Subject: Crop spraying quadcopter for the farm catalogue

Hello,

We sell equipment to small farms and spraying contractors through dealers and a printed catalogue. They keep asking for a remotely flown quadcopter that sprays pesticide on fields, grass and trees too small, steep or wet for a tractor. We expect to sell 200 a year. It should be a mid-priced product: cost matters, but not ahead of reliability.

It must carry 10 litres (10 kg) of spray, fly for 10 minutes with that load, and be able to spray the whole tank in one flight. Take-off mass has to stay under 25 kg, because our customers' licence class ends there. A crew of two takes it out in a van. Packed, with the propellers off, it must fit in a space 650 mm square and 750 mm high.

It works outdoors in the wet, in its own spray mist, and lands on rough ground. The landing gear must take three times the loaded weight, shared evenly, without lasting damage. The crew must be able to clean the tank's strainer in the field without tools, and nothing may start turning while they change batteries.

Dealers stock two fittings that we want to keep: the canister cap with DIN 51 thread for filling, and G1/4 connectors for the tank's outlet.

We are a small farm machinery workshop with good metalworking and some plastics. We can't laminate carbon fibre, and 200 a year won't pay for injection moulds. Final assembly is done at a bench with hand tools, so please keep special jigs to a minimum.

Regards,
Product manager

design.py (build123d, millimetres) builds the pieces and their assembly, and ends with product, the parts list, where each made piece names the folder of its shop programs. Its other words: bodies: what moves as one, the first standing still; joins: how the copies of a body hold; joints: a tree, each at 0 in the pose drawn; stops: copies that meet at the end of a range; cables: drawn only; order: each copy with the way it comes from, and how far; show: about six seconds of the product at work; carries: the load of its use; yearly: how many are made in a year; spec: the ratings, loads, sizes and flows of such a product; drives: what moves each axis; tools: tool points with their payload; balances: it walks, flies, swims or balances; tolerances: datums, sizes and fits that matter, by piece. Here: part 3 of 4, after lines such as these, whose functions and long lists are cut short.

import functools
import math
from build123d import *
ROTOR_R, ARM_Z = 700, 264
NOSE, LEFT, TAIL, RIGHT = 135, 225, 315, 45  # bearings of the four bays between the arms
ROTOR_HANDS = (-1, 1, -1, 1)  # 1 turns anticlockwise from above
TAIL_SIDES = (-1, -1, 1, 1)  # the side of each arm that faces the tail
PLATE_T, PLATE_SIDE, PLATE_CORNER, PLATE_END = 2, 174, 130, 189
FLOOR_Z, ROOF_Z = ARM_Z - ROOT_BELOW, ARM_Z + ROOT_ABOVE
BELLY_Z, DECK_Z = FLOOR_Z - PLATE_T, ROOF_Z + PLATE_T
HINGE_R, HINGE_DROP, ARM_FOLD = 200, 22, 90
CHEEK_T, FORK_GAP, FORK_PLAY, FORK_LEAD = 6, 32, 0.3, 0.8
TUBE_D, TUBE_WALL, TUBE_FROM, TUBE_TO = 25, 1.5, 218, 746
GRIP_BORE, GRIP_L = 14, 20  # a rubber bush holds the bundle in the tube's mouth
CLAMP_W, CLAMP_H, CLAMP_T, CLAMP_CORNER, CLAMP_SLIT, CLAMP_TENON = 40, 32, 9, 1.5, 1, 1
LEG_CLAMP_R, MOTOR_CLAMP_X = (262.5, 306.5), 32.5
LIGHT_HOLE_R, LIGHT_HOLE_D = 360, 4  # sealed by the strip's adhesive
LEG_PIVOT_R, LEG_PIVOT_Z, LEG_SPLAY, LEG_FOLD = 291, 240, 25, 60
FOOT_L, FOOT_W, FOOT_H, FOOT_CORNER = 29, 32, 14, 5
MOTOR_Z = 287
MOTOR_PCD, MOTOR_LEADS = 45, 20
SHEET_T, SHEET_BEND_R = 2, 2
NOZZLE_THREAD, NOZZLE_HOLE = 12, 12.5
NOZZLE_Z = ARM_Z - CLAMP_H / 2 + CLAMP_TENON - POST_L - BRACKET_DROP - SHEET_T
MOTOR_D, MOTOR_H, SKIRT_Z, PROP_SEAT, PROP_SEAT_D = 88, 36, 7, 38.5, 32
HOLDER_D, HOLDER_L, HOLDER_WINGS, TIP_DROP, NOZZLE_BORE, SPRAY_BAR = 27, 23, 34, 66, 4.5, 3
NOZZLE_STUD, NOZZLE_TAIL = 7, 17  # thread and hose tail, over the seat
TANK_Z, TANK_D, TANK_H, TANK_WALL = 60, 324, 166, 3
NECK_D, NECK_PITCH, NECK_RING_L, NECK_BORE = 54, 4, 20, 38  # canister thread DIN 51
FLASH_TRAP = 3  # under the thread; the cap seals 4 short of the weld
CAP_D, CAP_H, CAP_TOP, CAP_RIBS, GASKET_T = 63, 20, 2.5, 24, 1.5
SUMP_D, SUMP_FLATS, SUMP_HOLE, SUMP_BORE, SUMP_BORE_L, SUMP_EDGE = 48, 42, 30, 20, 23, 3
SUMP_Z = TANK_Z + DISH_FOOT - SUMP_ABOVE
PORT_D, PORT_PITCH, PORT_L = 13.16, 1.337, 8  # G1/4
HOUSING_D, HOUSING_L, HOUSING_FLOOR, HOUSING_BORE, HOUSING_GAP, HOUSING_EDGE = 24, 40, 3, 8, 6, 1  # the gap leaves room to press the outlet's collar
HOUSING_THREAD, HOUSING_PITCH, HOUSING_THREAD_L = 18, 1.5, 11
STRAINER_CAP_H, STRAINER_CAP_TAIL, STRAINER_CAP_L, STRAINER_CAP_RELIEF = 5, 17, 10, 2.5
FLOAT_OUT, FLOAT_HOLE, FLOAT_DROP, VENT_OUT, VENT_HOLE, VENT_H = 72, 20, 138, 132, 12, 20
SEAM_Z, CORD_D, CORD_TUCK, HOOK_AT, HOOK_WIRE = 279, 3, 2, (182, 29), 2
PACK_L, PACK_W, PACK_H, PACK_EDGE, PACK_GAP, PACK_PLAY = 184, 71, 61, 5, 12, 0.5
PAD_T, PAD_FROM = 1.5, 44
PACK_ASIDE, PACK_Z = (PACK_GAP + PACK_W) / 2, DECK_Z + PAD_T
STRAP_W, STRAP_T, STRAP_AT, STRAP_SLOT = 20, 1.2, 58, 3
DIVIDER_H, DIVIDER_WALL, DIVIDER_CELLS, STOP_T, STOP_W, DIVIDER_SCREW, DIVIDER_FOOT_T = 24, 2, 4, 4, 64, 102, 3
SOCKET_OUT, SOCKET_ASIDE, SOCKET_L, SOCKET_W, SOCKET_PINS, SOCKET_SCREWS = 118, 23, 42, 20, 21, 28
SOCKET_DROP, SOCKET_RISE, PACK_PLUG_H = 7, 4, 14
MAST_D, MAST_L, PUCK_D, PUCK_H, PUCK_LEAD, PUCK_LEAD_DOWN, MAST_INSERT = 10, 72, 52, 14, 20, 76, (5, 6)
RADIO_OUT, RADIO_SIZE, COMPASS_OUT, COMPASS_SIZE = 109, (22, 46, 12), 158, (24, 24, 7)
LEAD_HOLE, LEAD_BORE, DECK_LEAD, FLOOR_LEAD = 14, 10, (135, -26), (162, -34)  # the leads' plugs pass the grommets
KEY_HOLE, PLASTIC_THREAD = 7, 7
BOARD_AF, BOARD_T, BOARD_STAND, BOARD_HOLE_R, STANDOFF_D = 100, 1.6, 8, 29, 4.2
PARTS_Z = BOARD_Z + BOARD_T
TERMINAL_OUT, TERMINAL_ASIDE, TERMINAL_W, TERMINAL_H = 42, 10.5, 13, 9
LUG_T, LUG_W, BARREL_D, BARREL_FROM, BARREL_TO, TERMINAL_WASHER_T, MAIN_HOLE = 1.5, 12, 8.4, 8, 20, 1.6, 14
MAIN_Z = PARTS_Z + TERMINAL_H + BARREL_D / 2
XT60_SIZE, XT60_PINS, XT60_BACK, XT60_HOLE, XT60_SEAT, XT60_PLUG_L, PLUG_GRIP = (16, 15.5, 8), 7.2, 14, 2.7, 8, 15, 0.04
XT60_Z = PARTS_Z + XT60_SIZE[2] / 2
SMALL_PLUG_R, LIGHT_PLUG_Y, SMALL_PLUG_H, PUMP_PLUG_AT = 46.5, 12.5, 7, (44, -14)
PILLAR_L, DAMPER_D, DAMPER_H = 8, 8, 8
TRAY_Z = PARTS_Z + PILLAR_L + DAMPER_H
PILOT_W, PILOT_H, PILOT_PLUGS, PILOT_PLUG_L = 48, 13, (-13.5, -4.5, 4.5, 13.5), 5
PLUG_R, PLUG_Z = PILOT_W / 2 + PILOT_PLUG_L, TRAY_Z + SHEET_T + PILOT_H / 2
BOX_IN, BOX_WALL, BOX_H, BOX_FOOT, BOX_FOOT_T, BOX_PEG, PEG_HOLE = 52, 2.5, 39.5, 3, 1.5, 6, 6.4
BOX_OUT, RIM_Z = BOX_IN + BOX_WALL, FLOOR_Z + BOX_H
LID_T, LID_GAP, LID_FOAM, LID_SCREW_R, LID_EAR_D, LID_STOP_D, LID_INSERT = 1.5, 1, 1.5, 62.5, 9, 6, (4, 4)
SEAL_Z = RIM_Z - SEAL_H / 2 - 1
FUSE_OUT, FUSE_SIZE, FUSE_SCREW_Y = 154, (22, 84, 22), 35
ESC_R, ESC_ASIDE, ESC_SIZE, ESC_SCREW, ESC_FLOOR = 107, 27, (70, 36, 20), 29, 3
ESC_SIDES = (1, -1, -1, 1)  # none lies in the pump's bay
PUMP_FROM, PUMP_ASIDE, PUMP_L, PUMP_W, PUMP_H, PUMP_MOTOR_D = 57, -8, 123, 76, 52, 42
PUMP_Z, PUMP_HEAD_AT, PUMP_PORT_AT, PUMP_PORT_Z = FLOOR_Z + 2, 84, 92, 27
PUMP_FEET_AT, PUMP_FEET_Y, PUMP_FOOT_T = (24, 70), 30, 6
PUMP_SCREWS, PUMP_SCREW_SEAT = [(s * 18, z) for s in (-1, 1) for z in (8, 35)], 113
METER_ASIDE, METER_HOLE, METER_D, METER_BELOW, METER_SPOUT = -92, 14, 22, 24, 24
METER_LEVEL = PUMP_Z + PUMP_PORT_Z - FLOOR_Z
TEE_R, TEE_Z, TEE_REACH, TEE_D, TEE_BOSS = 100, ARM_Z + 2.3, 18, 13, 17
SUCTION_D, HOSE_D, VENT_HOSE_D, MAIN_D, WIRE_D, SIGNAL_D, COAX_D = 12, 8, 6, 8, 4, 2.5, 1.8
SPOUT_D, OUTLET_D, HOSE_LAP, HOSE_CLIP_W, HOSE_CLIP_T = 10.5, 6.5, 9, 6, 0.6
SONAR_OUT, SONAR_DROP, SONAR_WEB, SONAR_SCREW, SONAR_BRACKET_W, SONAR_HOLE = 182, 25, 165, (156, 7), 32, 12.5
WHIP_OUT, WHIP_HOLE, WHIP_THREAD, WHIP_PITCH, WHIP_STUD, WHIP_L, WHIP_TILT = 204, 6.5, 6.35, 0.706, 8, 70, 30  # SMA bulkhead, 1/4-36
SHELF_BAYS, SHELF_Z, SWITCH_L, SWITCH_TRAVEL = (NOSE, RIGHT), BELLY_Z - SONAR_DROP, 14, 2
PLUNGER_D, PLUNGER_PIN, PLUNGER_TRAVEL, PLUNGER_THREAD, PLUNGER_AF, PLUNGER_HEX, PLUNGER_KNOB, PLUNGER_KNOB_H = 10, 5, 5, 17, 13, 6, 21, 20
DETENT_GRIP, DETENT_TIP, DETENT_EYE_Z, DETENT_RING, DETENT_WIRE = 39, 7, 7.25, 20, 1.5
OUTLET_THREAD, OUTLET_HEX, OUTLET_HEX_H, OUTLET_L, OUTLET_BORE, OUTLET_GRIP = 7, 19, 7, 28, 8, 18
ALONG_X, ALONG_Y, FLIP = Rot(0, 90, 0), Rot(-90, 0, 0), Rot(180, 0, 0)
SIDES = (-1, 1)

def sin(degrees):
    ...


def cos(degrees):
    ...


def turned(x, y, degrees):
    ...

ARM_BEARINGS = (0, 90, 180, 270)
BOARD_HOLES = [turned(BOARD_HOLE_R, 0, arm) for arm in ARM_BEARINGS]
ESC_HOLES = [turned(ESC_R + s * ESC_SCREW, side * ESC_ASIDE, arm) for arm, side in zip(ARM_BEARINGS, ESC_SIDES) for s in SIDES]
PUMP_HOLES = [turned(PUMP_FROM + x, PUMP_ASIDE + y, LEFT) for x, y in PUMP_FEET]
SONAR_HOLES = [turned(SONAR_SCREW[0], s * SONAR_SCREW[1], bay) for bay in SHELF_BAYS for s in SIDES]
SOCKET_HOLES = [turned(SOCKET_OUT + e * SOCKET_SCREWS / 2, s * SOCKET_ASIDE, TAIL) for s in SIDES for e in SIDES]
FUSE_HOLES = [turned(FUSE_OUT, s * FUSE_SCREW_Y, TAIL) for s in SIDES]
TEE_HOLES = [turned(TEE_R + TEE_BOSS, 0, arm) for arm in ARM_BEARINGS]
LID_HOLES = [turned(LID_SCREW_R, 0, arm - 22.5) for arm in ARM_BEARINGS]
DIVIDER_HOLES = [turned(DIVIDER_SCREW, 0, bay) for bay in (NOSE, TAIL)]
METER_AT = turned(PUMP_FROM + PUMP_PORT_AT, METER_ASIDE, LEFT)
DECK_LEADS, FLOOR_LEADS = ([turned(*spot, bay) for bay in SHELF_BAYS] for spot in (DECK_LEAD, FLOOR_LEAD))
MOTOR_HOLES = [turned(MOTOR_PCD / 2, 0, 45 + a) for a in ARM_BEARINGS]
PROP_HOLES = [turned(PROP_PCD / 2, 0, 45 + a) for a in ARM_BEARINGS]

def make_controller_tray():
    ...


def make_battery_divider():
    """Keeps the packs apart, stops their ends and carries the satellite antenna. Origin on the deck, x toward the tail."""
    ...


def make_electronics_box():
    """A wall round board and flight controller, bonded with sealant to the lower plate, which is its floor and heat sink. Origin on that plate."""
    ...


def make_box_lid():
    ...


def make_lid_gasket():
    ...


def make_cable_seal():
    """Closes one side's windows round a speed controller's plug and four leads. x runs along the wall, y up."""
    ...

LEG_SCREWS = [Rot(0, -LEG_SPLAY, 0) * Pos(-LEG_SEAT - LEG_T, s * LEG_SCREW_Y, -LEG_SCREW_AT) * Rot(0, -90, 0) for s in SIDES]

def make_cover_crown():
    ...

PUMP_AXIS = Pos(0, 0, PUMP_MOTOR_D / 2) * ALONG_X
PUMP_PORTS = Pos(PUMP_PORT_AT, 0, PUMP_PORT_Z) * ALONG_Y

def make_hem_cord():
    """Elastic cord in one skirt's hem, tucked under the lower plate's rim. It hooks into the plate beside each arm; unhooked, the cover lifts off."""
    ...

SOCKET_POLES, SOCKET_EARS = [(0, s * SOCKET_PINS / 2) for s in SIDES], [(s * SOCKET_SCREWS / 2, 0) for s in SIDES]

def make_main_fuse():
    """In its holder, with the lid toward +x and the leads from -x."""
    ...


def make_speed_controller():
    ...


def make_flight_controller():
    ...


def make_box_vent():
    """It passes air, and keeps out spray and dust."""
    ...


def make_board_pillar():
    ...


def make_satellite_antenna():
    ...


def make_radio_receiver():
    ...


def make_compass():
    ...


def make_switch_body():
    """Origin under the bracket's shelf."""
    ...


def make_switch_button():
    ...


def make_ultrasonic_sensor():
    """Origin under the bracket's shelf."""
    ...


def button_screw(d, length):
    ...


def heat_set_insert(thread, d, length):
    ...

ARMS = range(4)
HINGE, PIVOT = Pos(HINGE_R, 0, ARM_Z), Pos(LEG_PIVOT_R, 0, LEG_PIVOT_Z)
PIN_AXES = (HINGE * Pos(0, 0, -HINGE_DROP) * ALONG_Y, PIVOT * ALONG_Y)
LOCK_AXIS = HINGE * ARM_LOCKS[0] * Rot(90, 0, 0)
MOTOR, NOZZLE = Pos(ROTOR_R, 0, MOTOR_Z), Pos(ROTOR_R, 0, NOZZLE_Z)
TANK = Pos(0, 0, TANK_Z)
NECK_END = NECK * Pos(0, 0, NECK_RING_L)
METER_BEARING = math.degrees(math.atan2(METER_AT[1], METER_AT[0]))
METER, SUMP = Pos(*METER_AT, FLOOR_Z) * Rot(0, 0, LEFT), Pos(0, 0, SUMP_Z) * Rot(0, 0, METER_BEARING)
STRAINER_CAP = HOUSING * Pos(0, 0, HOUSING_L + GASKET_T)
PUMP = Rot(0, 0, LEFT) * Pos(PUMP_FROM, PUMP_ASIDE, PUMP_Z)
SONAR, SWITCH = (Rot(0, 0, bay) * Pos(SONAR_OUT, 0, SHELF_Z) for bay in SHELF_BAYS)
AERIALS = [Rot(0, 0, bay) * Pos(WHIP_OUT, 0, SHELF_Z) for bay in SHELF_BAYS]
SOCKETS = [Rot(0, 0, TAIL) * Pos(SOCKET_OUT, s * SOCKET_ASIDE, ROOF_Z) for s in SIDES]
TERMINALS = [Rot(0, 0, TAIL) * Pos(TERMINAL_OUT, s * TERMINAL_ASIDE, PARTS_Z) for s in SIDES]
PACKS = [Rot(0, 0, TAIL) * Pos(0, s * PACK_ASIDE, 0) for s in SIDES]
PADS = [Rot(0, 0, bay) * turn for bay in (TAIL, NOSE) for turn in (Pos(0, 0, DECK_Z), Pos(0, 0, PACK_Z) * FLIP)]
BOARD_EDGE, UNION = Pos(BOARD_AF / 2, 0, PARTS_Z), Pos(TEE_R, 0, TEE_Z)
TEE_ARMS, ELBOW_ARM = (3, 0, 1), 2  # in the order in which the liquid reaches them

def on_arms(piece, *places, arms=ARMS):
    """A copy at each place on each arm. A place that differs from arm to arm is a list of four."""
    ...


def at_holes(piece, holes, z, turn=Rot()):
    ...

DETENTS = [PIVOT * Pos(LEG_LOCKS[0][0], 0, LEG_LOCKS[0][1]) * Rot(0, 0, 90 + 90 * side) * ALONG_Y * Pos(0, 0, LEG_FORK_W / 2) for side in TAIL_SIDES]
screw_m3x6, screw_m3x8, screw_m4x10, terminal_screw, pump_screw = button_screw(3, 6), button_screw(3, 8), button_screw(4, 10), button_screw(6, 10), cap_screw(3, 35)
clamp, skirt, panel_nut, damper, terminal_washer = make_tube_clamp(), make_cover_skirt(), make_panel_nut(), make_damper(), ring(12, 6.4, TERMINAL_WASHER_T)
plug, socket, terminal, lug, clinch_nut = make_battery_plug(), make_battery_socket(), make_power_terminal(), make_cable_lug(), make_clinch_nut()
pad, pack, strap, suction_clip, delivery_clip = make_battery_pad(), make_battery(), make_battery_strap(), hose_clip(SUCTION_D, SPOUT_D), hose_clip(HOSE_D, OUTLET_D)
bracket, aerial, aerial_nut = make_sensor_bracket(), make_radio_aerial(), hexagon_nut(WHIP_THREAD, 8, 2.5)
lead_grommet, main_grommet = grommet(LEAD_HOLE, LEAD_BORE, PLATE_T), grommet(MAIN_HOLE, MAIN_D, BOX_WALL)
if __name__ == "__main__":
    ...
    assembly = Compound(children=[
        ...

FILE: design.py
        *on_arms(make_speed_controller(), [Pos(ESC_R, side * ESC_ASIDE, FLOOR_Z) for side in ESC_SIDES]),  # Speed controller
        *at_holes(make_board_pillar(), BOARD_HOLES, PARTS_Z),  # Board pillar
        *at_holes(damper, BOARD_HOLES, PARTS_Z + PILLAR_L),  # Damper
        *at_holes(damper, PUMP_HOLES, FLOOR_Z),  # Damper
        Pos(0, 0, TRAY_Z) * make_controller_tray(),  # Controller tray-1
        Pos(0, 0, TRAY_Z + SHEET_T) * make_flight_controller(),  # Flight controller-1
        Pos(0, 0, FLOOR_Z) * make_electronics_box(),  # Electronics box-1
        *at_holes(heat_set_insert(3, *LID_INSERT), LID_HOLES, RIM_Z + LID_GAP),  # Lid insert
        *on_arms(make_cable_seal(), Pos(BOX_OUT, 0, SEAL_Z) * Plane.YZ.location),  # Cable seal
        *[place * Pos(BOX_OUT - TERMINAL_OUT, 0, MAIN_Z - PARTS_Z) * ALONG_X * main_grommet for place in TERMINALS],  # Main grommet
        Pos(0, 0, RIM_Z + LID_GAP - LID_FOAM) * make_lid_gasket(),  # Lid gasket-1
        Pos(0, 0, RIM_Z + LID_GAP) * make_box_lid(),  # Box lid-1
        Pos(0, 0, RIM_Z + LID_GAP + LID_T) * make_box_vent(),  # Box vent-1

        *[Rot(0, 0, bay) * Pos(0, 0, BELLY_Z) * bracket for bay in SHELF_BAYS],  # Sensor bracket
        SONAR * make_ultrasonic_sensor(),  # Ultrasonic sensor-1
        SWITCH * make_switch_body(),  # Safety switch-1
        SWITCH * make_switch_button(),  # Safety button-1
        *[place * Pos(0, 0, SHEET_T) * panel_nut for place in (SONAR, SWITCH)],  # Panel nut
        *[place * aerial for place in AERIALS],  # Radio aerial
        *[place * Pos(0, 0, SHEET_T) * aerial_nut for place in AERIALS],  # Aerial nut
        Rot(0, 0, TAIL) * Pos(FUSE_OUT, 0, FLOOR_Z) * make_main_fuse(),  # Main fuse-1
        *at_holes(clinch_nut, SONAR_HOLES, FLOOR_Z),  # Clinch nut
        *at_holes(clinch_nut, ESC_HOLES + PUMP_HOLES, BELLY_Z, FLIP),  # Clinch nut
        *at_holes(clinch_nut, DIVIDER_HOLES, ROOF_Z, FLIP),  # Clinch nut
        *at_holes(screw_m3x6, BOARD_HOLES, TRAY_Z + SHEET_T),  # Small screw, thread lock
        *at_holes(screw_m3x6, SONAR_HOLES, BELLY_Z - SHEET_T, FLIP),  # Small screw, thread lock
        *at_holes(screw_m3x6, LID_HOLES, RIM_Z + LID_GAP + LID_T),  # Small screw, thread lock
        *at_holes(screw_m3x8, SOCKET_HOLES + TEE_HOLES, DECK_Z),  # Fitting screw, thread lock
        *at_holes(screw_m3x8, FUSE_HOLES, BELLY_Z, FLIP),  # Fitting screw, thread lock
        *at_holes(screw_m3x8, ESC_HOLES, FLOOR_Z + ESC_FLOOR),  # Fitting screw, thread lock
        *at_holes(screw_m3x8, DIVIDER_HOLES, DECK_Z + DIVIDER_FOOT_T),  # Fitting screw, thread lock
        *at_holes(button_screw(3, 10), PUMP_HOLES, FLOOR_Z + DAMPER_H + PUMP_FOOT_T),  # Pump foot screw, thread lock
        *at_holes(lead_grommet, DECK_LEADS, DECK_Z),  # Lead grommet
        *at_holes(lead_grommet, FLOOR_LEADS, FLOOR_Z),  # Lead grommet

        *[place * socket for place in SOCKETS],  # Battery socket
        *[place * Pos(0, 0, PLATE_T + SOCKET_RISE) * plug for place in SOCKETS],  # Battery plug
        *[place * pad for place in PADS],  # Battery pad
        *[place * Pos(0, 0, PACK_Z) * pack for place in PACKS],  # Battery
        *[Rot(0, 0, TAIL) * Pos(s * STRAP_AT, 0, ROOF_Z) * strap for s in SIDES],  # Battery strap
        Rot(0, 0, TAIL) * Pos(0, 0, DECK_Z) * make_battery_divider(),  # Battery divider-1
        Pos(0, 0, DECK_Z + MAST_L) * heat_set_insert(4, *MAST_INSERT),  # Mast insert-1
        Pos(0, 0, DECK_Z + MAST_L) * make_satellite_antenna(),  # Satellite antenna-1
        Rot(0, 0, RIGHT) * Pos(RADIO_OUT, 0, DECK_Z) * make_radio_receiver(),  # Radio receiver-1
        Rot(0, 0, NOSE) * Pos(COMPASS_OUT, 0, DECK_Z) * make_compass(),  # Compass-1
        Pos(0, 0, SEAM_Z) * make_cover_crown(),  # Cover crown-1
        *on_arms(skirt, Pos(0, 0, SEAM_Z)),  # Cover skirt
        *on_arms(make_hem_cord(), Pos(0, 0, BELLY_Z - CORD_D / 2)),  # Hem cord
    ])


# Pieces

ALLOY, SHEET_ALLOY, LEG_ALLOY, PIN_STEEL = "aluminium 6061-T6", "aluminium 5052-H32", "aluminium 7075-T6", "stainless steel 420"
BLACK, GREEN, MILKY = "#232325 anodised aluminium", "#4f9a32", "#f1f0e8 plastic"
OUTRUNNER = "brushless outrunner motor 8120, 100 KV, 12S, 60 A, sensorless"
DIAPHRAGM_PUMP = "diaphragm pump with brushless motor 48 V 60 W and driver, 5 L/min, 3.5 bar"
SPRAY_NOZZLE = "spray nozzle with hose tail, anti-drip valve, strainer and 110-01 flat-fan tip"
INDEX_PLUNGER = "index plunger M10x1, pin 5, travel 5, no rest position"
DETENT = "detent pin 6 x 39 with ring and lanyard, stainless, 17 kN double shear"
SAFETY_SWITCH = "latching push switch M12, IP67, 24 V 1 A"
CANISTER_CAP = "canister cap DIN 51 with gasket"


def made(folder, material=ALLOY, finish=BLACK, **more):
    return {"folder": folder, "material": material, "finish": finish, **more}


def bought(name, material, finish, grams, **more):
    return {"bought": name, "material": material, "finish": finish, "grams": grams, **more}


def standard(name):
    return {"bought": name, "finish": "#232325 zinc steel"}  # black zinc-nickel, against spray


def threads(d, pitch, start, end, holes=((0, 0),), male=False):
    return [{"male": male, "d": d, "pitch": pitch, "from": [x, y, start], "to": [x, y, end]} for x, y in holes]


def xyz(place):
    return list(place.position)


def z_of(place):
    return list(Plane(place).z_dir)


UNION_THREAD = threads(3, 0.5, ROOF_Z - TEE_Z, ROOF_Z - TEE_Z - PLASTIC_THREAD, [(TEE_BOSS, 0)])

PIECES = {
    "Lower plate": made("lower_plate"),
    "Upper plate": made("upper_plate"),
    "Frame spacer": made("frame_spacer"),
    "Arm root": made("arm_root"),
    "Arm socket": made("arm_socket"),
    "Hinge pin": made("hinge_pin", PIN_STEEL, "stainless steel"),
    "Leg pin": made("leg_pin", PIN_STEEL, "stainless steel"),
    "Arm tube": made("arm_tube"),
    "Leg clamp": made("tube_clamp", finish=f"{GREEN} anodised aluminium"),
    "Motor clamp": made("tube_clamp"),
    "Leg cheek": made("leg_cheek"),
    "Leg knuckle": made("leg_knuckle"),
    "Leg": made("leg", LEG_ALLOY),
    "Foot": made("foot", "rubber EPDM", f"{GREEN} rubber"),
    "Motor plate": made("motor_plate"),
    "Nozzle bracket": made("nozzle_bracket", SHEET_ALLOY),
    "Sensor bracket": made("sensor_bracket", SHEET_ALLOY),
    "Controller tray": made("controller_tray", SHEET_ALLOY),
    "Hub washer": made("propeller_washer"),
    "Battery pad": made("battery_pad", "rubber EPDM", "black rubber"),
    "Battery divider": made("battery_divider", "PA12", "black plastic"),
    "Electronics box": made("electronics_box", "PA12", "black plastic"),
    "Box lid": made("box_lid", SHEET_ALLOY),
    "Lid gasket": made("lid_gasket", "foam", "black rubber"),
    "Cable seal": made("cable_seal", "rubber EPDM", "black rubber"),
    "Tank": made("tank", "HDPE", MILKY),
    "Filler ring": made("filler_ring", "HDPE", MILKY, threads=threads(NECK_D, NECK_PITCH, NECK_RING_L, FLASH_TRAP, male=True)),
    "Sump": made("sump", "HDPE", MILKY, threads=[
        {"male": False, "d": PORT_D, "pitch": PORT_PITCH, "from": [SUMP_FLATS / 2, 0, 0], "to": [SUMP_FLATS / 2 - PORT_L, 0, 0]}]),
    "Tank hanger": made("tank_hanger"),
    "Strainer housing": made("strainer_housing", "PP", "black plastic", threads=threads(HOUSING_THREAD, HOUSING_PITCH, HOUSING_L, HOUSING_L - HOUSING_THREAD_L)),
    "Strainer cap": made("strainer_cap", "PP", "black plastic", threads=threads(HOUSING_THREAD, HOUSING_PITCH, -STRAINER_CAP_L, -STRAINER_CAP_RELIEF, male=True)),
    "Cover crown": made("cover_crown", "fabric", "#4f8a32 fabric"),
    "Cover skirt": made("cover_skirt", "fabric", "#4f8a32 fabric"),
    "Power board": made("power_board", "FR4", "green"),

    "Motor base": bought(OUTRUNNER, "aluminium", BLACK, 58, threads=threads(4, 0.7, 0, SKIRT_Z - 0.5, MOTOR_HOLES)),
    "Motor stator": bought(OUTRUNNER, "electrical steel", "dark grey steel", 215),
    "Motor windings": bought(OUTRUNNER, "copper", "copper", 125),
    "Motor bearing outer ring": bought(OUTRUNNER, "bearing steel", "steel", 7),
    "Motor bearing inner ring": bought(OUTRUNNER, "bearing steel", "steel", 4),
    "Motor bell": bought(OUTRUNNER, "aluminium and steel", BLACK, 135, threads=threads(3, 0.5, PROP_SEAT, PROP_SEAT - 6.5, PROP_HOLES)),
    "Motor magnets": bought(OUTRUNNER, "neodymium", "nickel", 75),
    "Propeller CW": bought("carbon propeller 30 x 10, clockwise", "carbon epoxy", "#2a2a2c plastic", 110),
    "Propeller CCW": bought("carbon propeller 30 x 10, anticlockwise", "carbon epoxy", "#2a2a2c plastic", 110),
    "Speed controller": bought("brushless speed controller 12S 80 A, potted", "aluminium", BLACK, 110),

    "Nozzle body": bought(SPRAY_NOZZLE, "acetal", "black plastic", 24, threads=threads(NOZZLE_THREAD, 1, NOZZLE_STUD, 1, male=True)),
    "Nozzle valve cap": bought(SPRAY_NOZZLE, "acetal", "black plastic", 11),
    "Nozzle diaphragm": bought(SPRAY_NOZZLE, "rubber FKM", "black rubber", 2),
    "Nozzle strainer": bought(SPRAY_NOZZLE, "stainless steel 316", "stainless steel", 1),
    "Nozzle tip": bought(SPRAY_NOZZLE, "acetal", "#5fa86c plastic", 2),
    "Nozzle tip holder": bought(SPRAY_NOZZLE, "acetal", "#5fa86c plastic", 9),
    # The panel nuts are locked with a compound that is safe on plastics.
    "Panel nut": bought("panel nut M12 x 1", "stainless steel 304", "stainless steel", 2.5, threads=threads(NOZZLE_THREAD, 1, 0, 4)),
    "Pump motor": bought(DIAPHRAGM_PUMP, "aluminium", BLACK, 203, threads=[
        {"male": False, "d": 3, "pitch": 0.5, "from": [PUMP_HEAD_AT, y, z], "to": [PUMP_HEAD_AT - 8, y, z]} for y, z in PUMP_SCREWS]),
    "Pump rotor": bought(DIAPHRAGM_PUMP, "steel", "steel", 80),
    "Pump head": bought(DIAPHRAGM_PUMP, "PA6-GF30", "black plastic", 105),
    "Flow meter": bought("turbine flow meter 0.3 to 6 L/min, 5 V pulse", "acetal", "black plastic", 24, threads=threads(METER_HOLE, 1, -1, -10, male=True)),
    "Meter nut": bought("panel nut M14 x 1", "acetal", "black plastic", 1, threads=threads(METER_HOLE, 1, 0, 6)),  # locked with a plastic-safe compound
    "Hose tee": bought("push-in tee for 8 mm tube, with M3 boss", "acetal", "black plastic", 9, threads=UNION_THREAD),
    "Hose elbow": bought("push-in elbow for 8 mm tube, with M3 boss", "acetal", "black plastic", 7, threads=UNION_THREAD),
    "Filler cap": bought(CANISTER_CAP, "HDPE", "#f2cf1c plastic", 20, threads=threads(NECK_D, NECK_PITCH, GASKET_T + CAP_TOP - CAP_H, 0)),
    "Filler gasket": bought(CANISTER_CAP, "rubber EPDM", "black rubber", 1),
    "Suction strainer": bought("thimble strainer 12 x 30, 50 mesh, in a rubber frame", "rubber EPDM", "black rubber", 1.3),
    "Strainer gasket": bought("flat gasket 17 x 24 x 1.8, EPDM", "rubber EPDM", "black rubber", 0.5),
    "Sump outlet": bought("self-sealing push-in connector G1/4 for 12 mm tube, acetal", "acetal", "black plastic", 11,
                          threads=threads(PORT_D, PORT_PITCH, 0, -OUTLET_THREAD, male=True)),
    "Float switch": bought("float switch with reed contact, 138 stem", "PP", "white plastic", 14),
    "Tank vent": bought("two-way tank breather with float ball and 4 mm hose tail", "PP", "black plastic", 3),
    "Float grommet": bought("rubber grommet for a 20 mm hole, 20 x 15, 3 mm panel", "rubber EPDM", "black rubber", 2),
    "Vent grommet": bought("rubber grommet for a 12 mm hole, 12 x 8, 3 mm panel", "rubber EPDM", "black rubber", 1),

    "Battery": bought("lithium polymer battery 6S 22.2 V 12 Ah 25C, 300 A, with protection and thermistor", "lithium polymer", "#26282c plastic", 1650),
    "Battery strap": bought("hook-and-loop strap 20 x 500", "webbing", "black fabric", 12, flexible=True),
    "Hem cord": bought("elastic cord 3 mm with two hooks", "elastic cord", "black fabric", 3, flexible=True),
    "Battery socket": bought("anti-spark panel socket QS12, 2 poles, 250 A", "PA6", "black plastic", 42, threads=threads(3, 0.5, 0, -SOCKET_DROP, SOCKET_EARS)),
    "Main fuse": bought("bolt-down fuse MIDI 200 A 58 V in sealed holder", "PA6", "black plastic", 55,
                        threads=threads(3, 0.5, 0, PLASTIC_THREAD, [(0, s * FUSE_SCREW_Y) for s in SIDES])),
    "Battery plug": bought("anti-spark plug QS12, 2 poles, 250 A", "PA6", "black plastic", 38),
    "Board socket": bought("board socket XT60PW, 2 poles, 60 A", "PA6", "yellow plastic", 4),
    "Controller plug": bought("plug XT60, 2 poles, 60 A", "PA6", "yellow plastic", 4),
    "Power terminal": bought("press-fit terminal M6, 25 pins, 250 A", "brass", "tin", 12, threads=threads(6, 1, TERMINAL_H, 1)),
    "Cable lug": bought("crimp lug M6, 16 mm2", "copper", "tin", 7),
    "Flight controller": bought("flight controller 5 V 3 W with gyroscopes, accelerometers and barometer", "aluminium", "dark grey paint", 46),
    "Box vent": bought("self-adhesive membrane vent 20 x 12, ePTFE, IP67, 3.5 L/min at 70 mbar", "ePTFE on acrylic adhesive", "white plastic", 0.1),

    "Satellite antenna": bought("satellite receiver 5 V, M4 stud", "ABS", "black plastic", 34, threads=threads(4, 0.7, 0, -7, male=True)),
    "Compass": bought("compass module 5 V, potted", "ABS", "black plastic", 6),
    "Radio receiver": bought("diversity radio receiver 2.4 GHz, 5 V, potted", "ABS", "black plastic", 16),
    "Radio aerial": bought("whip aerial 2.4 GHz with SMA bulkhead and lead", "TPU", "black plastic", 7, threads=threads(WHIP_THREAD, WHIP_PITCH, WHIP_STUD, 1, male=True)),
    "Aerial nut": bought("SMA panel nut 1/4-36", "brass", "nickel", 0.5, threads=threads(WHIP_THREAD, WHIP_PITCH, 0, 2.5)),
    "Safety switch": bought(SAFETY_SWITCH, "PA6", "black plastic", 4, threads=threads(NOZZLE_THREAD, 1, 8, 1, male=True)),
    "Safety button": bought(SAFETY_SWITCH, "PA6", "red plastic", 0.7),
    "Ultrasonic sensor": bought("ultrasonic range sensor 5 V, IP67", "ABS", "black plastic", 14, threads=threads(NOZZLE_THREAD, 1, 7, 1, male=True)),
    "LED light strip": bought("LED strip 12 V 3 W, IP67, self-adhesive", "silicone", "#d8d8d0 plastic", 7),

    "Index plunger body": bought(INDEX_PLUNGER, "zinc steel", "zinc steel", 12, threads=threads(PLUNGER_D, 1, -1, -PLUNGER_THREAD, male=True)),
    "Index plunger pin": bought(INDEX_PLUNGER, "steel pin, blackened, with a pa6 knob", "black", 10),
    "Detent pin": bought(DETENT, "stainless steel 304", "stainless steel", 12.5),
    "Detent ring": bought(DETENT, "stainless steel 304", "stainless steel", 0.8),
    "Spring pin": bought("slotted spring pin ISO 8752 3 x 8, stainless", "stainless spring steel 301", "stainless steel", 0.27),
    "Socket pin": bought("slotted spring pin ISO 8752 3 x 4, stainless", "stainless spring steel 301", "stainless steel", 0.13),
    "Suction hose clip": bought("ear clip for 12 mm hose, stainless", "stainless steel 304", "stainless steel", 1.4),
    "Delivery hose clip": bought("ear clip for 8 mm hose, stainless", "stainless steel 304", "stainless steel", 1),
    "Hinge bush": bought("flanged plain bush 6 x 8 x 10, flange 12, plastic", "acetal", "dark grey plastic", 0.4),
    "Tube plug": bought("ribbed rubber plug for tube 25 x 1.5", "rubber EPDM", "black rubber", 3.5),
    "Bracket spacer": bought("self-clinching standoff 3.6 clear x 12, stainless", "stainless steel 304", "#232325 stainless steel", 1.2),
    "Board pillar": bought("brass pillar M3 x 8 with 6 mm stud", "brass", "nickel", 2.2,
                           threads=threads(3, 0.5, 0, -6, male=True) + threads(3, 0.5, PILLAR_L, PILLAR_L - 6)),
    "Damper": bought("rubber buffer mount 8 x 8 M3, stud 5 mm and tapped hole", "rubber on steel", "black rubber", 1.2,
                     threads=threads(3, 0.5, 0, -5, male=True) + threads(3, 0.5, DAMPER_H, DAMPER_H - 5.5)),
    "Lead grommet": bought("rubber grommet for a 14 mm hole, 14 x 10, 2 mm panel", "rubber EPDM", "black rubber", 1),
    "Main grommet": bought("rubber grommet for a 14 mm hole, 14 x 8, 2.5 mm panel", "rubber EPDM", "black rubber", 1.1),
    "Wire grommet": bought("oval blind grommet for a 36 x 14 slot, pierced for three wires", "rubber EPDM", "black rubber", 1.6),
    "Hose grommet": bought("oval blind grommet for a 36 x 14 slot, pierced for a hose", "rubber EPDM", "black rubber", 1.6),
    "Cable bush": bought("rubber cable bush 22 x 14 x 20", "rubber EPDM", "black rubber", 5.5),
    "Tank washer": bought("large or penny washer ISO7093 M5, 15 x 1, zinc steel", "mild steel", "zinc steel", 1.21),
    "Terminal washer": {"bought": "ISO7089 M6"},
    "Lid insert": {"bought": "INSERT M3x4"},
    "Mast insert": {"bought": "INSERT M4x6"},
    "Board standoff": {"bought": "STANDOFF M3x8"},
    "Clinch nut": {"bought": "CLINCH M3"},
    "Pin clip": standard("DIN6799 5"),
    "Plunger nut": standard("ISO4035 M10x1"),
    "Fitting screw, thread lock": standard("ISO7380 M3x8"),
    "Frame screw, thread lock": standard("ISO7380 M4x10"),
    "Motor screw, thread lock": standard("ISO7380 M4x10"),
    "Leg screw, thread lock": standard("ISO7380 M4x12"),
    "Leg clamp screw, thread lock": standard("ISO4762 M3x40"),
    "Motor clamp screw, thread lock": standard("ISO4762 M3x50"),
    "Pump head screw, thread lock": standard("ISO4762 M3x35"),
    "Hub screw, thread lock": standard("ISO7380 M3x14"),
    "Small screw, thread lock": standard("ISO7380 M3x6"),
    "Terminal screw, thread lock": standard("ISO7380 M6x10"),
    "Pump foot screw, thread lock": standard("ISO7380 M3x10"),
    "Tank bolt, thread lock": standard("ISO4762 M5x65"),
}


# Bodies, joins and joints

def copies(name, first, last=None):
    return [f"{name}-{n}" for n in range(first, (last or first) + 1)]


def of_arm(k, *names, each=1):
    """The copies that arm k has of these pieces."""
    return [copy for name in names for copy in copies(name, k * each + 1, k * each + each)]


def propeller_of(k):
    return f"Propeller {'CCW' if ROTOR_HANDS[k] > 0 else 'CW'}-{k // 2 + 1}"


def arm_way(k, x, y, z):
    return [*turned(x, y, ARM_BEARINGS[k]), z]


DETENT_FREE = DETENT_GRIP + DETENT_TIP - CHEEK_T  # drawn so far, its tip is still in the near cheek
NOZZLE_PARTS = ("Nozzle body", "Nozzle valve cap", "Nozzle diaphragm", "Nozzle strainer", "Nozzle tip", "Nozzle tip holder")
BODIES, JOINTS, STOPS, DRIVES = {"frame": ["Lower plate-1"]}, [], [], []
JOINS = [
    *[[part, "Lower plate-1", "press"] for part in copies("Board standoff", 1, 4) + copies("Clinch nut", 1, 16)],
    *[[part, "Upper plate-1", "press"] for part in copies("Clinch nut", 17, 18)],
    *[[part, "Power board-1", "solder"] for part in copies("Board socket", 1, 4)], *[[part, "Power board-1", "press"] for part in copies("Power terminal", 1, 2)],
    ["Electronics box-1", "Lower plate-1", "glue"], ["Lid gasket-1", "Box lid-1", "glue"],  # sealant, and the foam's own adhesive
    ["Box vent-1", "Box lid-1", "glue"],  # its own ring of acrylic adhesive
    *[[part, "Electronics box-1", join] for name, count, join in (("Lid insert", 4, "press"), ("Cable seal", 4, "glue"), ("Main grommet", 2, "snap")) for part in copies(name, 1, count)],
    ["Mast insert-1", "Battery divider-1", "press"], ["Suction strainer-1", "Strainer cap-1", "press"],
    ["Strainer housing-1", "Sump outlet-1", "press"],  # the outlet's collet holds its stem
    *[[f"Controller plug-{n}", f"Board socket-{n}", "press"] for n in range(1, 5)],  # sprung contacts hold it, and it pulls out by hand
    *[[f"Battery plug-{n}", f"Battery socket-{n}", "press"] for n in (1, 2)],  # sprung contacts hold it, and it pulls out by hand
    *[[part, "Upper plate-1", "glue"] for part in copies("Battery pad", 1, 4) + ["Radio receiver-1", "Compass-1"]],  # adhesive tape
    *[[strap, pack, "tie"] for strap in copies("Battery strap", 1, 2) for pack in copies("Battery", 1, 2) + ["Upper plate-1"]],  # hook and loop
    *[[grommet_copy, plate, "snap"] for grommet_copy, plate in zip(copies("Lead grommet", 1, 4), 2 * ["Upper plate-1"] + 2 * ["Lower plate-1"])],
    ["Flight controller-1", "Controller tray-1", "glue"],  # foam tape
    ["Suction hose clip-1", "Flow meter-1", "crimp"], ["Suction hose clip-2", "Flow meter-1", "crimp"],  # each over its hose
    ["Suction hose clip-3", "Pump head-1", "crimp"], ["Delivery hose clip-1", "Pump head-1", "crimp"], ["Suction hose clip-4", "Strainer cap-1", "crimp"],
    ["Filler ring-1", "Tank-1", "weld"], ["Sump-1", "Tank-1", "weld"],  # spin welds
    ["Float grommet-1", "Tank-1", "snap"], ["Float switch-1", "Float grommet-1", "press"],
    ["Vent grommet-1", "Tank-1", "snap"], ["Tank vent-1", "Vent grommet-1", "press"],
    *[[f"Cover skirt-{n}", other, "sew"] for n in range(1, 5) for other in ("Cover crown-1", f"Hem cord-{n}")],
]

for k in ARMS:
    n = k + 1
    arm, leg, rotor, plunger, leg_lock = (f"{name} {n}" for name in ("arm", "leg", "rotor", "plunger", "leg lock"))
    bushes, dowels, spacers = (of_arm(k, name, each=4) for name in ("Hinge bush", "Spring pin", "Bracket spacer"))
    leg_clamps, motor_clamps, cheeks, socket_pins = (of_arm(k, name, each=2) for name in ("Leg clamp", "Motor clamp", "Leg cheek", "Socket pin"))
    BODIES[arm] = [
        *of_arm(k, "Arm socket", "Arm tube", "Cable bush", "Wire grommet", "Hose grommet", "Tube plug", "LED light strip", "Leg pin", "Motor plate", "Nozzle bracket",
                "Panel nut", "Motor base", "Motor stator", "Motor windings", *NOZZLE_PARTS),
        *of_arm(k, "Motor bearing outer ring", each=2), *cheeks, *leg_clamps, *motor_clamps, *dowels, *socket_pins, *spacers, *bushes[:2],
        f"Pin clip-{2 * n}", f"Delivery hose clip-{n + 1}", *of_arm(k, "Leg clamp screw, thread lock", "Motor clamp screw, thread lock", "Motor screw, thread lock", each=4)]
    BODIES[leg] = [*of_arm(k, "Leg knuckle", "Leg", "Foot"), *of_arm(k, "Leg screw, thread lock", each=2), *bushes[2:]]
    BODIES[rotor] = [*of_arm(k, "Motor bell", "Motor magnets", "Hub washer"), *of_arm(k, "Motor bearing inner ring", each=2), propeller_of(k),
                     *of_arm(k, "Hub screw, thread lock", each=4)]
    BODIES[plunger], BODIES[leg_lock] = of_arm(k, "Index plunger pin"), of_arm(k, "Detent pin", "Detent ring")
    JOINS += [
        [f"Arm tube-{n}", f"Arm socket-{n}", "glue"],  # epoxy
        [f"LED light strip-{n}", f"Arm tube-{n}", "glue"], [f"Tube plug-{n}", f"Arm tube-{n}", "press"],
        *[[clamp_copy, f"Arm tube-{n}", "clamp"] for clamp_copy in leg_clamps + motor_clamps],
        [f"Cable bush-{n}", f"Arm tube-{n}", "press"], *[[part, f"Arm tube-{n}", "snap"] for part in of_arm(k, "Wire grommet", "Hose grommet")],
        *[[dowel, holder, "press"] for dowel, holder in zip(dowels + socket_pins, cheeks + motor_clamps + 2 * [f"Arm socket-{n}"])],
        *[[spacer, f"Nozzle bracket-{n}", "press"] for spacer in spacers], [f"Delivery hose clip-{n + 1}", f"Nozzle body-{n}", "crimp"], [f"Foot-{n}", f"Leg-{n}", "press"],
        *[[bush, f"Arm socket-{n}", "press"] for bush in bushes[:2]], *[[bush, f"Leg knuckle-{n}", "press"] for bush in bushes[2:]]]
    turn = Rot(0, 0, ARM_BEARINGS[k])
    leg_free = {leg_lock: DETENT_FREE}
    # Plunger and detent pin lock both ends of their folds. With its propellers unscrewed, the folded aircraft stands on the four tube plugs.
    JOINTS += [
        {"name": plunger, "type": "slide", "on": "frame", "moves": plunger, "at": xyz(turn * LOCK_AXIS), "axis": z_of(turn * LOCK_AXIS), "range": [0, PLUNGER_TRAVEL]},
        {"name": f"fold {n}", "type": "hinge", "on": "frame", "moves": arm, "at": xyz(turn * PIN_AXES[0]), "axis": arm_way(k, 0, 1, 0), "range": [0, ARM_FOLD],
         "after": {plunger: PLUNGER_TRAVEL, **leg_free, leg: LEG_FOLD}, "holds_by": [f"Index plunger pin-{n}", f"Arm socket-{n}"], "lifted": True},
        {"name": leg_lock, "type": "slide", "on": arm, "moves": leg_lock, "at": xyz(turn * DETENTS[k]), "axis": z_of(turn * DETENTS[k]),
         "range": [0, DETENT_GRIP + DETENT_TIP], "comes_out": True},
        {"name": leg, "type": "hinge", "on": arm, "moves": leg, "at": xyz(turn * PIVOT), "axis": arm_way(k, 0, -1, 0), "range": [0, LEG_FOLD],
         "after": leg_free, "holds_by": [f"Detent pin-{n}", f"Leg knuckle-{n}"], "lifted": True},
        {"name": rotor, "type": "hinge", "on": arm, "moves": rotor, "at": xyz(turn * MOTOR), "axis": [0, 0, 1]}]
    STOPS += [{"joint": f"fold {n}", "at": at, "between": [f"Arm socket-{n}", f"Arm root-{n}"]} for at in (0, ARM_FOLD)]
    STOPS += [{"joint": leg, "at": 0, "between": [f"Leg knuckle-{n}", leg_clamps[0]]}, {"joint": leg, "at": LEG_FOLD, "between": [f"Foot-{n}", f"Arm tube-{n}"]}]
    DRIVES.append({"joint": rotor, "by": [f"Motor stator-{n}", f"Motor magnets-{n}"], "rated": 2.5, "peak": 4.5, "speed": 26400})  # both peaks on full packs

BODIES["pump rotor"], BODIES["filler cap"], BODIES["safety button"] = ["Pump rotor-1"], ["Filler cap-1", "Filler gasket-1"], ["Safety button-1"]
JOINTS += [
    {"name": "safety", "type": "slide", "on": "frame", "moves": "safety button", "at": xyz(SWITCH), "axis": [0, 0, 1], "range": [0, SWITCH_TRAVEL]},
    {"name": "pump", "type": "hinge", "on": "frame", "moves": "pump rotor", "at": xyz(PUMP * PUMP_AXIS), "axis": z_of(PUMP * PUMP_AXIS)},
    {"name": "filler", "type": "screw", "on": "frame", "moves": "filler cap", "at": xyz(NECK_END), "axis": z_of(NECK_END), "pitch": NECK_PITCH,
     "range": [0, 4 * 360], "comes_out": True}]
DRIVES.append({"joint": "pump", "by": ["Pump motor-1", "Pump rotor-1"], "rated": 0.15, "peak": 0.3, "speed": 18000})


# Cables and hoses. A row is the distance out on a bearing, the distance to its left, the height and the heading.

OUT, IN, RISE, SINK, ACROSS, BACK = (1, 0, 0), (-1, 0, 0), (0, 0, 1), (0, 0, -1), (0, 1, 0), (0, -1, 0)
RED, DARK, HOSE = "red rubber", "black rubber", "clear"
ESC_ENDS, ESC_TOP = (ESC_R - ESC_SIZE[0] / 2, ESC_R + ESC_SIZE[0] / 2), FLOOR_Z + ESC_SIZE[2]
WIRE_BEND, HOSE_BEND, MAIN_BEND, RING_BEND = 12, 24, 25, 30
PHASE_LAY, PHASE_SPREAD, TWIST_FROM, TWIST_TO = 6.1, 42, 400, 640  # the phases lie against the hose: under it at the hinge, over it at the motor
UNDER_RING, OVER_LEADS = ESC_TOP + 4.5, PLUG_Z + 5
# Each bundle rises in a loop between its tee and the tube's mouth. The loop is 34 longer than its span, and folding draws it into one wide bend.
LOOP_FROM, LOOP_SLOPE = TEE_R + TEE_REACH, 73
LOOP_BEND = (TUBE_FROM - LOOP_FROM) / (4 * sin(LOOP_SLOPE))


def way(bearing, *rows, body="frame"):
    return [[body, [*turned(x, y, bearing), z], [*turned(dx, dy, bearing), dz]] for x, y, z, (dx, dy, dz) in rows]


def cable(d, finish, *ways):
    return {"d": d, "finish": finish, "through": [point for part in ways for point in part]}


def loop(y, under):
    """Rows of the loop over the hinge, for a line that lies so far under the hose's middle."""
    run, rise = LOOP_BEND * sin(LOOP_SLOPE), LOOP_BEND * (1 - cos(LOOP_SLOPE))
    return [(LOOP_FROM + run * step + under * sin(slope), y, TEE_Z + rise * high - under * cos(slope), (cos(slope), 0, sin(slope)))
            for step, high, slope in ((1, 1, LOOP_SLOPE), (2, 2, 0), (3, 1, -LOOP_SLOPE))]


def beside_hose(radius, angle, twist=0):
    """The row of a phase that lies so far round the hose from its underside."""
    y, z = turned(0, -PHASE_LAY, angle)
    return radius, y, TEE_Z + z, (1, -z * twist, y * twist)


def into_pilot(k, plug):
    """Through the seal that faces arm k to one of the flight controller's plugs."""
    return way(ARM_BEARINGS[k], (BOX_OUT + PAD_T, PILOT_PLUGS[plug], PLUG_Z, IN), (PLUG_R, PILOT_PLUGS[plug], PLUG_Z, IN))


def arm_cables(k):
    bearing, arm, side, bay = ARM_BEARINGS[k], f"arm {k + 1}", TAIL_SIDES[k], ESC_SIDES[k]
    inner, outer, low, twist = *ESC_ENDS, ESC_TOP + 2.5, math.pi / (TWIST_TO - TWIST_FROM)
    for phase in (-1, 0, 1):
        angle, rank, rise = phase * PHASE_SPREAD, phase * bay, ROTOR_R + MOTOR_LEADS
        _, y, z, _ = beside_hose(0, angle)
        aside, start = bay * (ESC_ASIDE + 2 + WIRE_D * rank), ESC_TOP - 6 + 1.5 * rank
        yield cable(WIRE_D, DARK,
                    way(bearing, (inner, aside, start, IN), (inner - WIRE_BEND - 1 + rank, (y + aside) / 2, (start + low) / 2 + 3 + 2.5 * rank, (0, y - aside, low - start)),
                        (inner + 8, y, low, OUT), (LOOP_FROM - 4, y, low, OUT), *loop(y, TEE_Z - z)),
                    way(bearing, beside_hose(TUBE_FROM, angle), beside_hose(TWIST_FROM, angle),
                        *[beside_hose(TWIST_FROM + (TWIST_TO - TWIST_FROM) * step / 4, angle + 45 * step, twist) for step in (1, 2, 3)],
                        beside_hose(TWIST_TO, angle + 180), beside_hose(ROTOR_R - HOSE_BEND, angle + 180), (rise - WIRE_BEND, -y, ARM_Z + 5.5, OUT),
                        (rise, -y, ARM_Z + 5.5 + WIRE_BEND, RISE), (rise, -y, MOTOR_Z + SKIRT_Z - 0.5, RISE), body=arm))
    yield cable(HOSE_D, HOSE,
                way(bearing, (LOOP_FROM - 10, 0, TEE_Z, OUT), (LOOP_FROM, 0, TEE_Z, OUT), *loop(0, 0)),
                way(bearing, (TUBE_FROM, 0, TEE_Z, OUT), (ROTOR_R - HOSE_BEND, 0, TEE_Z, OUT), (ROTOR_R, 0, TEE_Z - HOSE_BEND, SINK),
                    (ROTOR_R, 0, NOZZLE_Z + NOZZLE_TAIL - HOSE_LAP, SINK), body=arm))
    y = side * (HOSE_D + SIGNAL_D) / 2
    yield cable(SIGNAL_D, DARK,
                way(bearing, (SMALL_PLUG_R, LIGHT_PLUG_Y, PARTS_Z + SMALL_PLUG_H, RISE), (BOX_IN + 1, PILOT_PLUGS[2], PLUG_Z, OUT), (BOX_OUT + PAD_T, PILOT_PLUGS[2], PLUG_Z, OUT),
                    (TEE_R - 10, 8 * side, UNDER_RING - 1, OUT), (LOOP_FROM - 4, 8 * side, UNDER_RING - 1, OUT), *loop(y, 0)),
                way(bearing, (TUBE_FROM, y, TEE_Z, OUT), (LIGHT_HOLE_R - 40, y, TEE_Z, OUT), (LIGHT_HOLE_R - 8, y - side / 2, ARM_Z + 1.5, OUT),
                    (LIGHT_HOLE_R, TUBE_D / 2 * side, ARM_Z, (0, side, 0)), body=arm))
    for s, colour in zip(SIDES, (DARK, RED)):  # the plug is drawn along the free lane beside the controller
        y, radius = s * XT60_PINS / 2, WIRE_BEND + (5 if s != bay else 0.2)
        end = bay * (ESC_ASIDE + 4.6) - y
        yield cable(WIRE_D, colour, way(bearing, (BOARD_AF / 2 + XT60_PLUG_L, y, XT60_Z, OUT), (outer, y, XT60_Z, OUT),
                                        (outer + radius, (y + end) / 2, XT60_Z, (0, bay, 0)), (outer, end, XT60_Z, IN)))
    yield cable(SIGNAL_D, DARK, way(bearing, (inner + 2, bay * PILOT_PLUGS[3], ESC_TOP, RISE)), into_pilot(k, 3 if bay > 0 else 0))
    ring_at = xyz(DETENTS[k] * Pos(0, DETENT_RING / 2, DETENT_EYE_Z))
    yield cable(1, "stainless steel", way(bearing, (ring_at[0] + DETENT_RING / 2, *ring_at[1:], OUT), body=f"leg lock {k + 1}"),  # lanyard, looped round the tube
                way(bearing, (LEG_CLAMP_R[1] + 26, ring_at[1], LEG_PIVOT_Z, RISE), (LEG_CLAMP_R[1] + 9, math.copysign(TUBE_D / 2, ring_at[1]), ARM_Z, (-1, -ring_at[1] / 20, 0)), body=arm))


def supply_cables():
    top, bottom, inner, outer = DECK_Z + SOCKET_RISE + PACK_PLUG_H, ROOF_Z - SOCKET_DROP, SOCKET_ASIDE - SOCKET_PINS / 2, SOCKET_ASIDE + SOCKET_PINS / 2
    for y, colour in ((-outer, RED), (-inner, DARK), (inner, RED), (outer, DARK)):
        yield cable(MAIN_D, colour, way(TAIL, (PACK_L / 2, y, top + SOCKET_OUT - PACK_L / 2, OUT), (SOCKET_OUT, y, top, SINK)))
    for s, colours in zip(SIDES, ((RED, DARK), (DARK, RED))):
        yield cable(MAIN_D, colours[0], way(TAIL, (SOCKET_OUT, s * outer, bottom, SINK), (FUSE_OUT - FUSE_SIZE[0] / 2, s * outer, bottom - MAIN_BEND, OUT)))
        yield cable(MAIN_D, colours[1], way(TAIL, (SOCKET_OUT, s * inner, bottom, SINK), (SOCKET_OUT - MAIN_BEND, s * inner, bottom - MAIN_BEND, IN),
                                            (TERMINAL_OUT + BARREL_TO, s * TERMINAL_ASIDE, MAIN_Z, IN)))


def down_deck(bay, out, aside):
    return way(bay, *[(DECK_LEAD[0] + out, DECK_LEAD[1] + aside, z, SINK) for z in (DECK_Z + 2, ROOF_Z - 2)])


def past_floor(bay, out, aside, heading):
    return way(bay, *[(FLOOR_LEAD[0] + out, FLOOR_LEAD[1] + aside, z, heading) for z in (BELLY_Z - 2, FLOOR_Z + 2)[::heading[2]]])


def signal_cables():
    pump_z, radio, radio_z, lane = PUMP_Z + PUMP_MOTOR_D / 2, RADIO_OUT + RADIO_SIZE[0] / 2, DECK_Z + RADIO_SIZE[2] - 2, BOX_OUT + 12
    first, second, third, fourth = ARM_BEARINGS
    yield cable(SIGNAL_D, DARK, way(LEFT, (72, PUMP_ASIDE + PUMP_MOTOR_D / 2 - 0.5, pump_z, ACROSS)),  # the pump's supply and command
                way(fourth, (lane + 1, -24, 261, (0, 1, 0.35)), *[(out, PILOT_PLUGS[0], PLUG_Z, IN) for out in (BOX_OUT + PAD_T, BOX_IN + 1)],
                    (*PUMP_PLUG_AT, PARTS_Z + SMALL_PLUG_H, SINK)))
    # The board's link, meter, float, height sensor, safety switch, receiver, compass and satellite antenna
    yield cable(SIGNAL_D, DARK, way(NOSE, (SMALL_PLUG_R, 0, PARTS_Z + SMALL_PLUG_H, RISE)),
                way(second, (38, 14, PLUG_Z - 4, (0, -1, 0.3)), (PLUG_R, PILOT_PLUGS[2], PLUG_Z, IN)))
    yield cable(SIGNAL_D, DARK, way(LEFT, (PUMP_FROM + PUMP_PORT_AT - METER_D / 2, METER_ASIDE, PLUG_Z, IN)),
                way(third, (130, 20, PLUG_Z, IN), (80, PILOT_PLUGS[3], PLUG_Z, IN)), into_pilot(2, 3))
    yield cable(SIGNAL_D, DARK, way(RIGHT, (FLOAT_OUT, 0, TANK_Z + TANK_H + 14, RISE)), way(second, (lane, -32, 264, (0.2, 1, 0.6)), (lane, -15, OVER_LEADS, ACROSS)), into_pilot(1, 1))
    yield cable(SIGNAL_D, DARK, way(NOSE, (SONAR_OUT, -4, SHELF_Z + 9.5, BACK)), past_floor(NOSE, -1, 3.3, RISE), way(NOSE, (145, -26, 248, (-1, 0.3, 0.1))),
                way(third, (58, -62, UNDER_RING, (0, 1, 0.1)), (lane, -32, 264, (0.1, 1, 0.4)), (lane, -15, OVER_LEADS, ACROSS)), into_pilot(2, 1))
    yield cable(SIGNAL_D, DARK, way(RIGHT, (SONAR_OUT, -NOZZLE_THREAD / 2, SHELF_Z + SWITCH_L - 3, BACK)), past_floor(RIGHT, -1, 3.3, RISE),
                way(RIGHT, (145, -42, 250, (-1, 0, 0.3))), way(first, (84, 38, UNDER_RING, (-0.6, -1, 0)), (lane + 4, 12, OVER_LEADS, (-0.1, -1, 0)), (lane + 3, -3, OVER_LEADS, BACK)),
                into_pilot(0, 0))
    yield cable(SIGNAL_D, DARK, way(RIGHT, (radio, -12, radio_z, OUT)), down_deck(RIGHT, 0, 2.5),
                way(first, (86, 54, UNDER_RING, (-1, -1, 0)), (lane + 1, 30, 264, (-0.2, -1, 0.5)), (lane - 1, 6, OVER_LEADS, BACK)), into_pilot(0, 1))
    yield cable(SIGNAL_D, DARK, way(NOSE, (COMPASS_OUT - COMPASS_SIZE[0] / 2, -6, DECK_Z + 5, (-1, -1, 0.7))), down_deck(NOSE, 0, 0),
                way(second, (88, 50, UNDER_RING, (-1, -1, 0)), (lane + 4, 22, 262, (-0.7, -1, 0.3))), into_pilot(1, 3))
    yield cable(SIGNAL_D, DARK, way(TAIL, (PUCK_LEAD, 0, DECK_Z + MAST_L, SINK), (STRAP_AT - 10, 0, DECK_Z + 42, (1, 0, -0.2)), (PUCK_LEAD_DOWN, 0, DECK_Z + DIVIDER_H - 4, SINK),
                                    (PUCK_LEAD_DOWN, 0, ROOF_Z - 1, SINK)), way(fourth, (lane - 2, 36, OVER_LEADS - 1, (0.3, -1, 0)), (lane - 1, 6, OVER_LEADS, BACK)), into_pilot(3, 1))
    # The receiver's two aerials
    for bay, aside, between in ((RIGHT, -2.5, way(RIGHT, (150, -35, 255, (0.6, -0.1, -1)))),
                                (NOSE, 2.5, way(second, (92, -78, 266, (1, 1, -0.1)), (155, -10, 256, ACROSS), (146, 66, 250, (-0.3, 1, -0.2))))):
        yield cable(COAX_D, DARK, way(RIGHT, (radio, aside - 18, radio_z, OUT)), down_deck(RIGHT, aside, -2), between, past_floor(bay, 2.3, 2.7, SINK),
                    way(bay, (180, -28, SHELF_Z + 13, (1, 0.3, 0)), (WHIP_OUT - 6, -8, SHELF_Z + 16, (0.6, 1, 0)), (WHIP_OUT, 0, SHELF_Z + WHIP_STUD, SINK)))


def hoses():
    ports, level, run, meter = PUMP_FROM + PUMP_PORT_AT, PUMP_Z + PUMP_PORT_Z, TEE_REACH - 10, math.hypot(*METER_AT)
    tail, outlet, vent = math.hypot(*xyz(STRAINER_CAP * Pos(0, 0, STRAINER_CAP_TAIL))[:2]), PUMP_ASIDE + PUMP_W / 2, TANK_Z + TANK_H + VENT_H
    yield cable(SUCTION_D, HOSE, way(METER_BEARING, (tail - HOSE_LAP, 0, SUMP_Z, OUT), (tail, 0, SUMP_Z, OUT), (160, 0, 72, (1, 0, 1)), (184, 0, 140, (0.2, 0, 1)),
                                     (meter, 0, FLOOR_Z - METER_BELOW, RISE), (meter, 0, FLOOR_Z - METER_BELOW + HOSE_LAP, RISE)))
    yield cable(SUCTION_D, HOSE, way(LEFT, (ports, METER_ASIDE + METER_SPOUT - HOSE_LAP, level, ACROSS), (ports, outlet - PUMP_W + HOSE_LAP, level, ACROSS)))
    yield cable(HOSE_D, HOSE, way(LEFT, (ports, outlet - HOSE_LAP, level, ACROSS),
                                  *[(ports - MAIN_BEND * (1 - cos(a)), outlet + MAIN_BEND * sin(a), level + a / 60, (-sin(a), cos(a), a / 2000)) for a in (0, 55, 110)]),
                way(ARM_BEARINGS[TEE_ARMS[0]], (TEE_R, -TEE_REACH, TEE_Z, ACROSS), (TEE_R, -run, TEE_Z, ACROSS)))
    x, y = TEE_R - RING_BEND * (1 - cos(45)), TEE_REACH + RING_BEND * sin(45)
    for k in TEE_ARMS:
        yield cable(HOSE_D, HOSE, way(ARM_BEARINGS[k], (TEE_R, run, TEE_Z, ACROSS), (TEE_R, TEE_REACH, TEE_Z, ACROSS), (x, y, TEE_Z, (-1, 1, 0)), (y, x, TEE_Z, (-1, 1, 0))),
                    way(ARM_BEARINGS[k] + 90, (TEE_R, -TEE_REACH, TEE_Z, ACROSS), (TEE_R, -run, TEE_Z, ACROSS)))
    x, y = FLOOR_LEAD[0] + 0.3, FLOOR_LEAD[1] - 1.9  # the breather's hose ends overboard
    yield cable(VENT_HOSE_D, HOSE, way(RIGHT, (VENT_OUT, 0, vent - 7, RISE), (VENT_OUT, 0, vent, RISE),
                                       ((VENT_OUT + x) / 2, y / 2, vent + math.hypot(x - VENT_OUT, y) / 2, (x - VENT_OUT, y, 0)), (x, y, vent, SINK), (x, y, SHELF_Z - 10, SINK)))


def flow(bar, bore, inlet, outlet):
    return {"of": "water", "bar": bar, "bore": bore, "in": xyz(inlet), "out": xyz(outlet)}


# The passages between the hoses: tank to strainer cap, flow meter, pump head, a tee and a nozzle
FLOWS = [
    flow(0.1, 5, TANK * Pos(0, 0, TANK_H / 2), STRAINER_CAP * Pos(0, 0, STRAINER_CAP_TAIL - 2)),
    flow(0.1, 5, METER * Pos(0, 0, 2 - METER_BELOW), METER * Pos(0, METER_SPOUT - 2, METER_LEVEL)),
    flow(SPRAY_BAR, 4, PUMP * PUMP_PORTS * Pos(0, 0, 2 - PUMP_W / 2), PUMP * PUMP_PORTS * Pos(0, 0, PUMP_W / 2 - 2)),
    flow(SPRAY_BAR, 4, UNION * Pos(0, 2 - TEE_REACH, 0), UNION * Pos(TEE_REACH - 2, 0, 0)),
    flow(SPRAY_BAR, 0.8, NOZZLE * Pos(0, 0, NOZZLE_TAIL - 2), NOZZLE * Pos(0, 0, 1 - TIP_DROP))]


# Order of assembly. Hoses and wires are laid along the way, and each arm's bundle is pulled in before its motor goes on; they have no steps

ABOVE, BELOW = [0, 0, 1], [0, 0, -1]


def put(what, side=None, travel=None, **more):
    step = {"put": [what] if isinstance(what, str) else what, **more}
    return {**step, "from": side, "travel": travel} if side else step


def group(name, *steps):
    return {"group": name, "steps": list(steps)}


def arm_steps(k):
    n, out, left, right = k + 1, arm_way(k, 1, 0, 0), arm_way(k, 0, 1, 0), arm_way(k, 0, -1, 0)
    bushes, dowels, socket_pins, clips = of_arm(k, "Hinge bush", each=4), of_arm(k, "Spring pin", each=4), *(of_arm(k, name, each=2) for name in ("Socket pin", "Pin clip"))
    turn = Rot(0, 0, ARM_BEARINGS[k])
    under_leg = z_of(turn * LEG_SCREWS[0])
    return [
        group(f"leg {n}", put(f"Leg knuckle-{n}"), put(bushes[2], left, 10), put(bushes[3], right, 10), put(f"Leg-{n}", under_leg, 15),
              put(of_arm(k, "Leg screw, thread lock", each=2), under_leg, 15), put(f"Foot-{n}", out, FOOT_L + 5),
              put(f"Leg cheek-{2 * n - 1}", right, 10), put(f"Leg cheek-{2 * n}", left, 10), put(f"Leg pin-{n}", left, 45), put(clips[1], ABOVE, 20)),
        group(f"motor {n}", put(of_arm(k, "Motor base", "Motor stator", "Motor windings", "Motor bell", "Motor magnets")
                                + of_arm(k, "Motor bearing outer ring", "Motor bearing inner ring", each=2)),
              put(f"Motor plate-{n}", BELOW, 15), put(of_arm(k, "Motor screw, thread lock", each=4), BELOW, 15)),
        group(f"nozzle {n}", put(f"Nozzle bracket-{n}"), put(of_arm(k, "Bracket spacer", each=4), BELOW, 15), put(of_arm(k, *NOZZLE_PARTS), BELOW, 20),
              put(f"Panel nut-{n}", ABOVE, 25), put(f"Delivery hose clip-{n + 1}", ABOVE, 15)),
        group(f"plunger {n}", put(of_arm(k, "Index plunger body", "Index plunger pin")), put(f"Plunger nut-{n}", left, 25)),
        group(f"tube {n}", put(f"Arm tube-{n}"), put(f"Cable bush-{n}", arm_way(k, -1, 0, 0), GRIP_L + 5)),
        group(f"arm {n}", put(f"Arm socket-{n}"), put(bushes[0], left, 12), put(bushes[1], right, 12),
              put(f"@tube {n}", out, 50), put(socket_pins[0], right, 10), put(socket_pins[1], left, 10),
              *[put(clamp_copy, out, TUBE_TO - LEG_CLAMP_R[0] + CLAMP_T) for clamp_copy in of_arm(k, "Leg clamp", "Motor clamp", each=2)], put(dowels[2:], ABOVE, 12),
              put(f"Wire grommet-{n}", ABOVE, 10), put(f"Hose grommet-{n}", BELOW, 10),
              put(f"@leg {n}", BELOW, 50), put(dowels[0], right, 12), put(dowels[1], left, 12), put(of_arm(k, "Leg clamp screw, thread lock", each=4), ABOVE, 45),
              put(of_arm(k, "Detent pin", "Detent ring"), z_of(turn * DETENTS[k]), 50), put(f"@motor {n}", ABOVE, 20), put(f"@nozzle {n}", BELOW, 20),
              put(of_arm(k, "Motor clamp screw, thread lock", each=4), BELOW, 55), put(f"Tube plug-{n}", out, 20),
              put(f"LED light strip-{n}", arm_way(k, 0, TAIL_SIDES[k], 0), 10)),
        put(f"@arm {n}", out, 50), put(f"Hinge pin-{n}", left, 50), put(clips[0], BELOW, 20), put(f"@plunger {n}", right, 25)]


SMALL, FITTING, FRAME_SCREW = "Small screw, thread lock", "Fitting screw, thread lock", "Frame screw, thread lock"
AFT = [*turned(1, 0, TAIL), 0]
# Pressing and welding are the first steps on each part. Suppliers and the machine shop do them before final assembly.
# Tees and sockets are plumbed and wired on the open lower plate, and the upper plate is screwed to them from above.
# Speed controllers and pump come out sideways once their screws are drawn through the key holes, and the box opens through the hatch.
ORDER = [
    put("Lower plate-1"), put(copies("Board standoff", 1, 4) + copies("Clinch nut", 5, 16), BELOW, 12), put(copies("Clinch nut", 1, 4) + copies("Lead grommet", 3, 4), ABOVE, 10),
    put(copies("Arm root", 1, 4) + copies("Frame spacer", 1, 8), ABOVE, 30), put(copies(FRAME_SCREW, 1, 24), BELOW, 15),
    *[step for n, unit in ((1, ["Ultrasonic sensor-1"]), (2, ["Safety switch-1", "Safety button-1"])) for step in (
        group(f"shelf {n}", put(f"Sensor bracket-{n}"), put(unit, BELOW, 20), put(f"Radio aerial-{n}", BELOW, 15), put([f"Panel nut-{4 + n}", f"Aerial nut-{n}"], ABOVE, 20)),
        put(f"@shelf {n}", BELOW, 20))],
    put(copies(SMALL, 5, 8), BELOW, 10), put("Main fuse-1", ABOVE, 50), put(copies(FITTING, 9, 10), BELOW, 10),
    group("box", put("Electronics box-1"), put(copies("Lid insert", 1, 4), ABOVE, 10), *[put(f"Cable seal-{k + 1}", arm_way(k, 1, 0, 0), 10) for k in ARMS]),
    put("@box", ABOVE, 20),
    group("board", put("Power board-1"), put(copies("Board socket", 1, 4) + copies("Power terminal", 1, 2), ABOVE, 10)),
    put("@board", ABOVE, 50), put(copies("Board pillar", 1, 4), ABOVE, 40), put(copies("Damper", 1, 8), ABOVE, 40),
    put(copies("Cable lug", 1, 2), path=[[0, 0, 2.5], [*turned(30, 0, TAIL), 0]]), put(copies("Main grommet", 1, 2), AFT, 15),
    put(copies("Terminal washer", 1, 2), ABOVE, 40), put(copies("Terminal screw, thread lock", 1, 2), ABOVE, 40),
    put(copies("Speed controller", 1, 4), ABOVE, 50), put(copies(FITTING, 11, 18), ABOVE, 30),
    *[put(f"Controller plug-{k + 1}", arm_way(k, 1, 0, 0), XT60_SEAT + 8) for k in ARMS],
    group("pump", put(["Pump motor-1", "Pump rotor-1", "Pump head-1"]), put(copies("Pump head screw, thread lock", 1, 4), z_of(PUMP * ALONG_X), 50)),
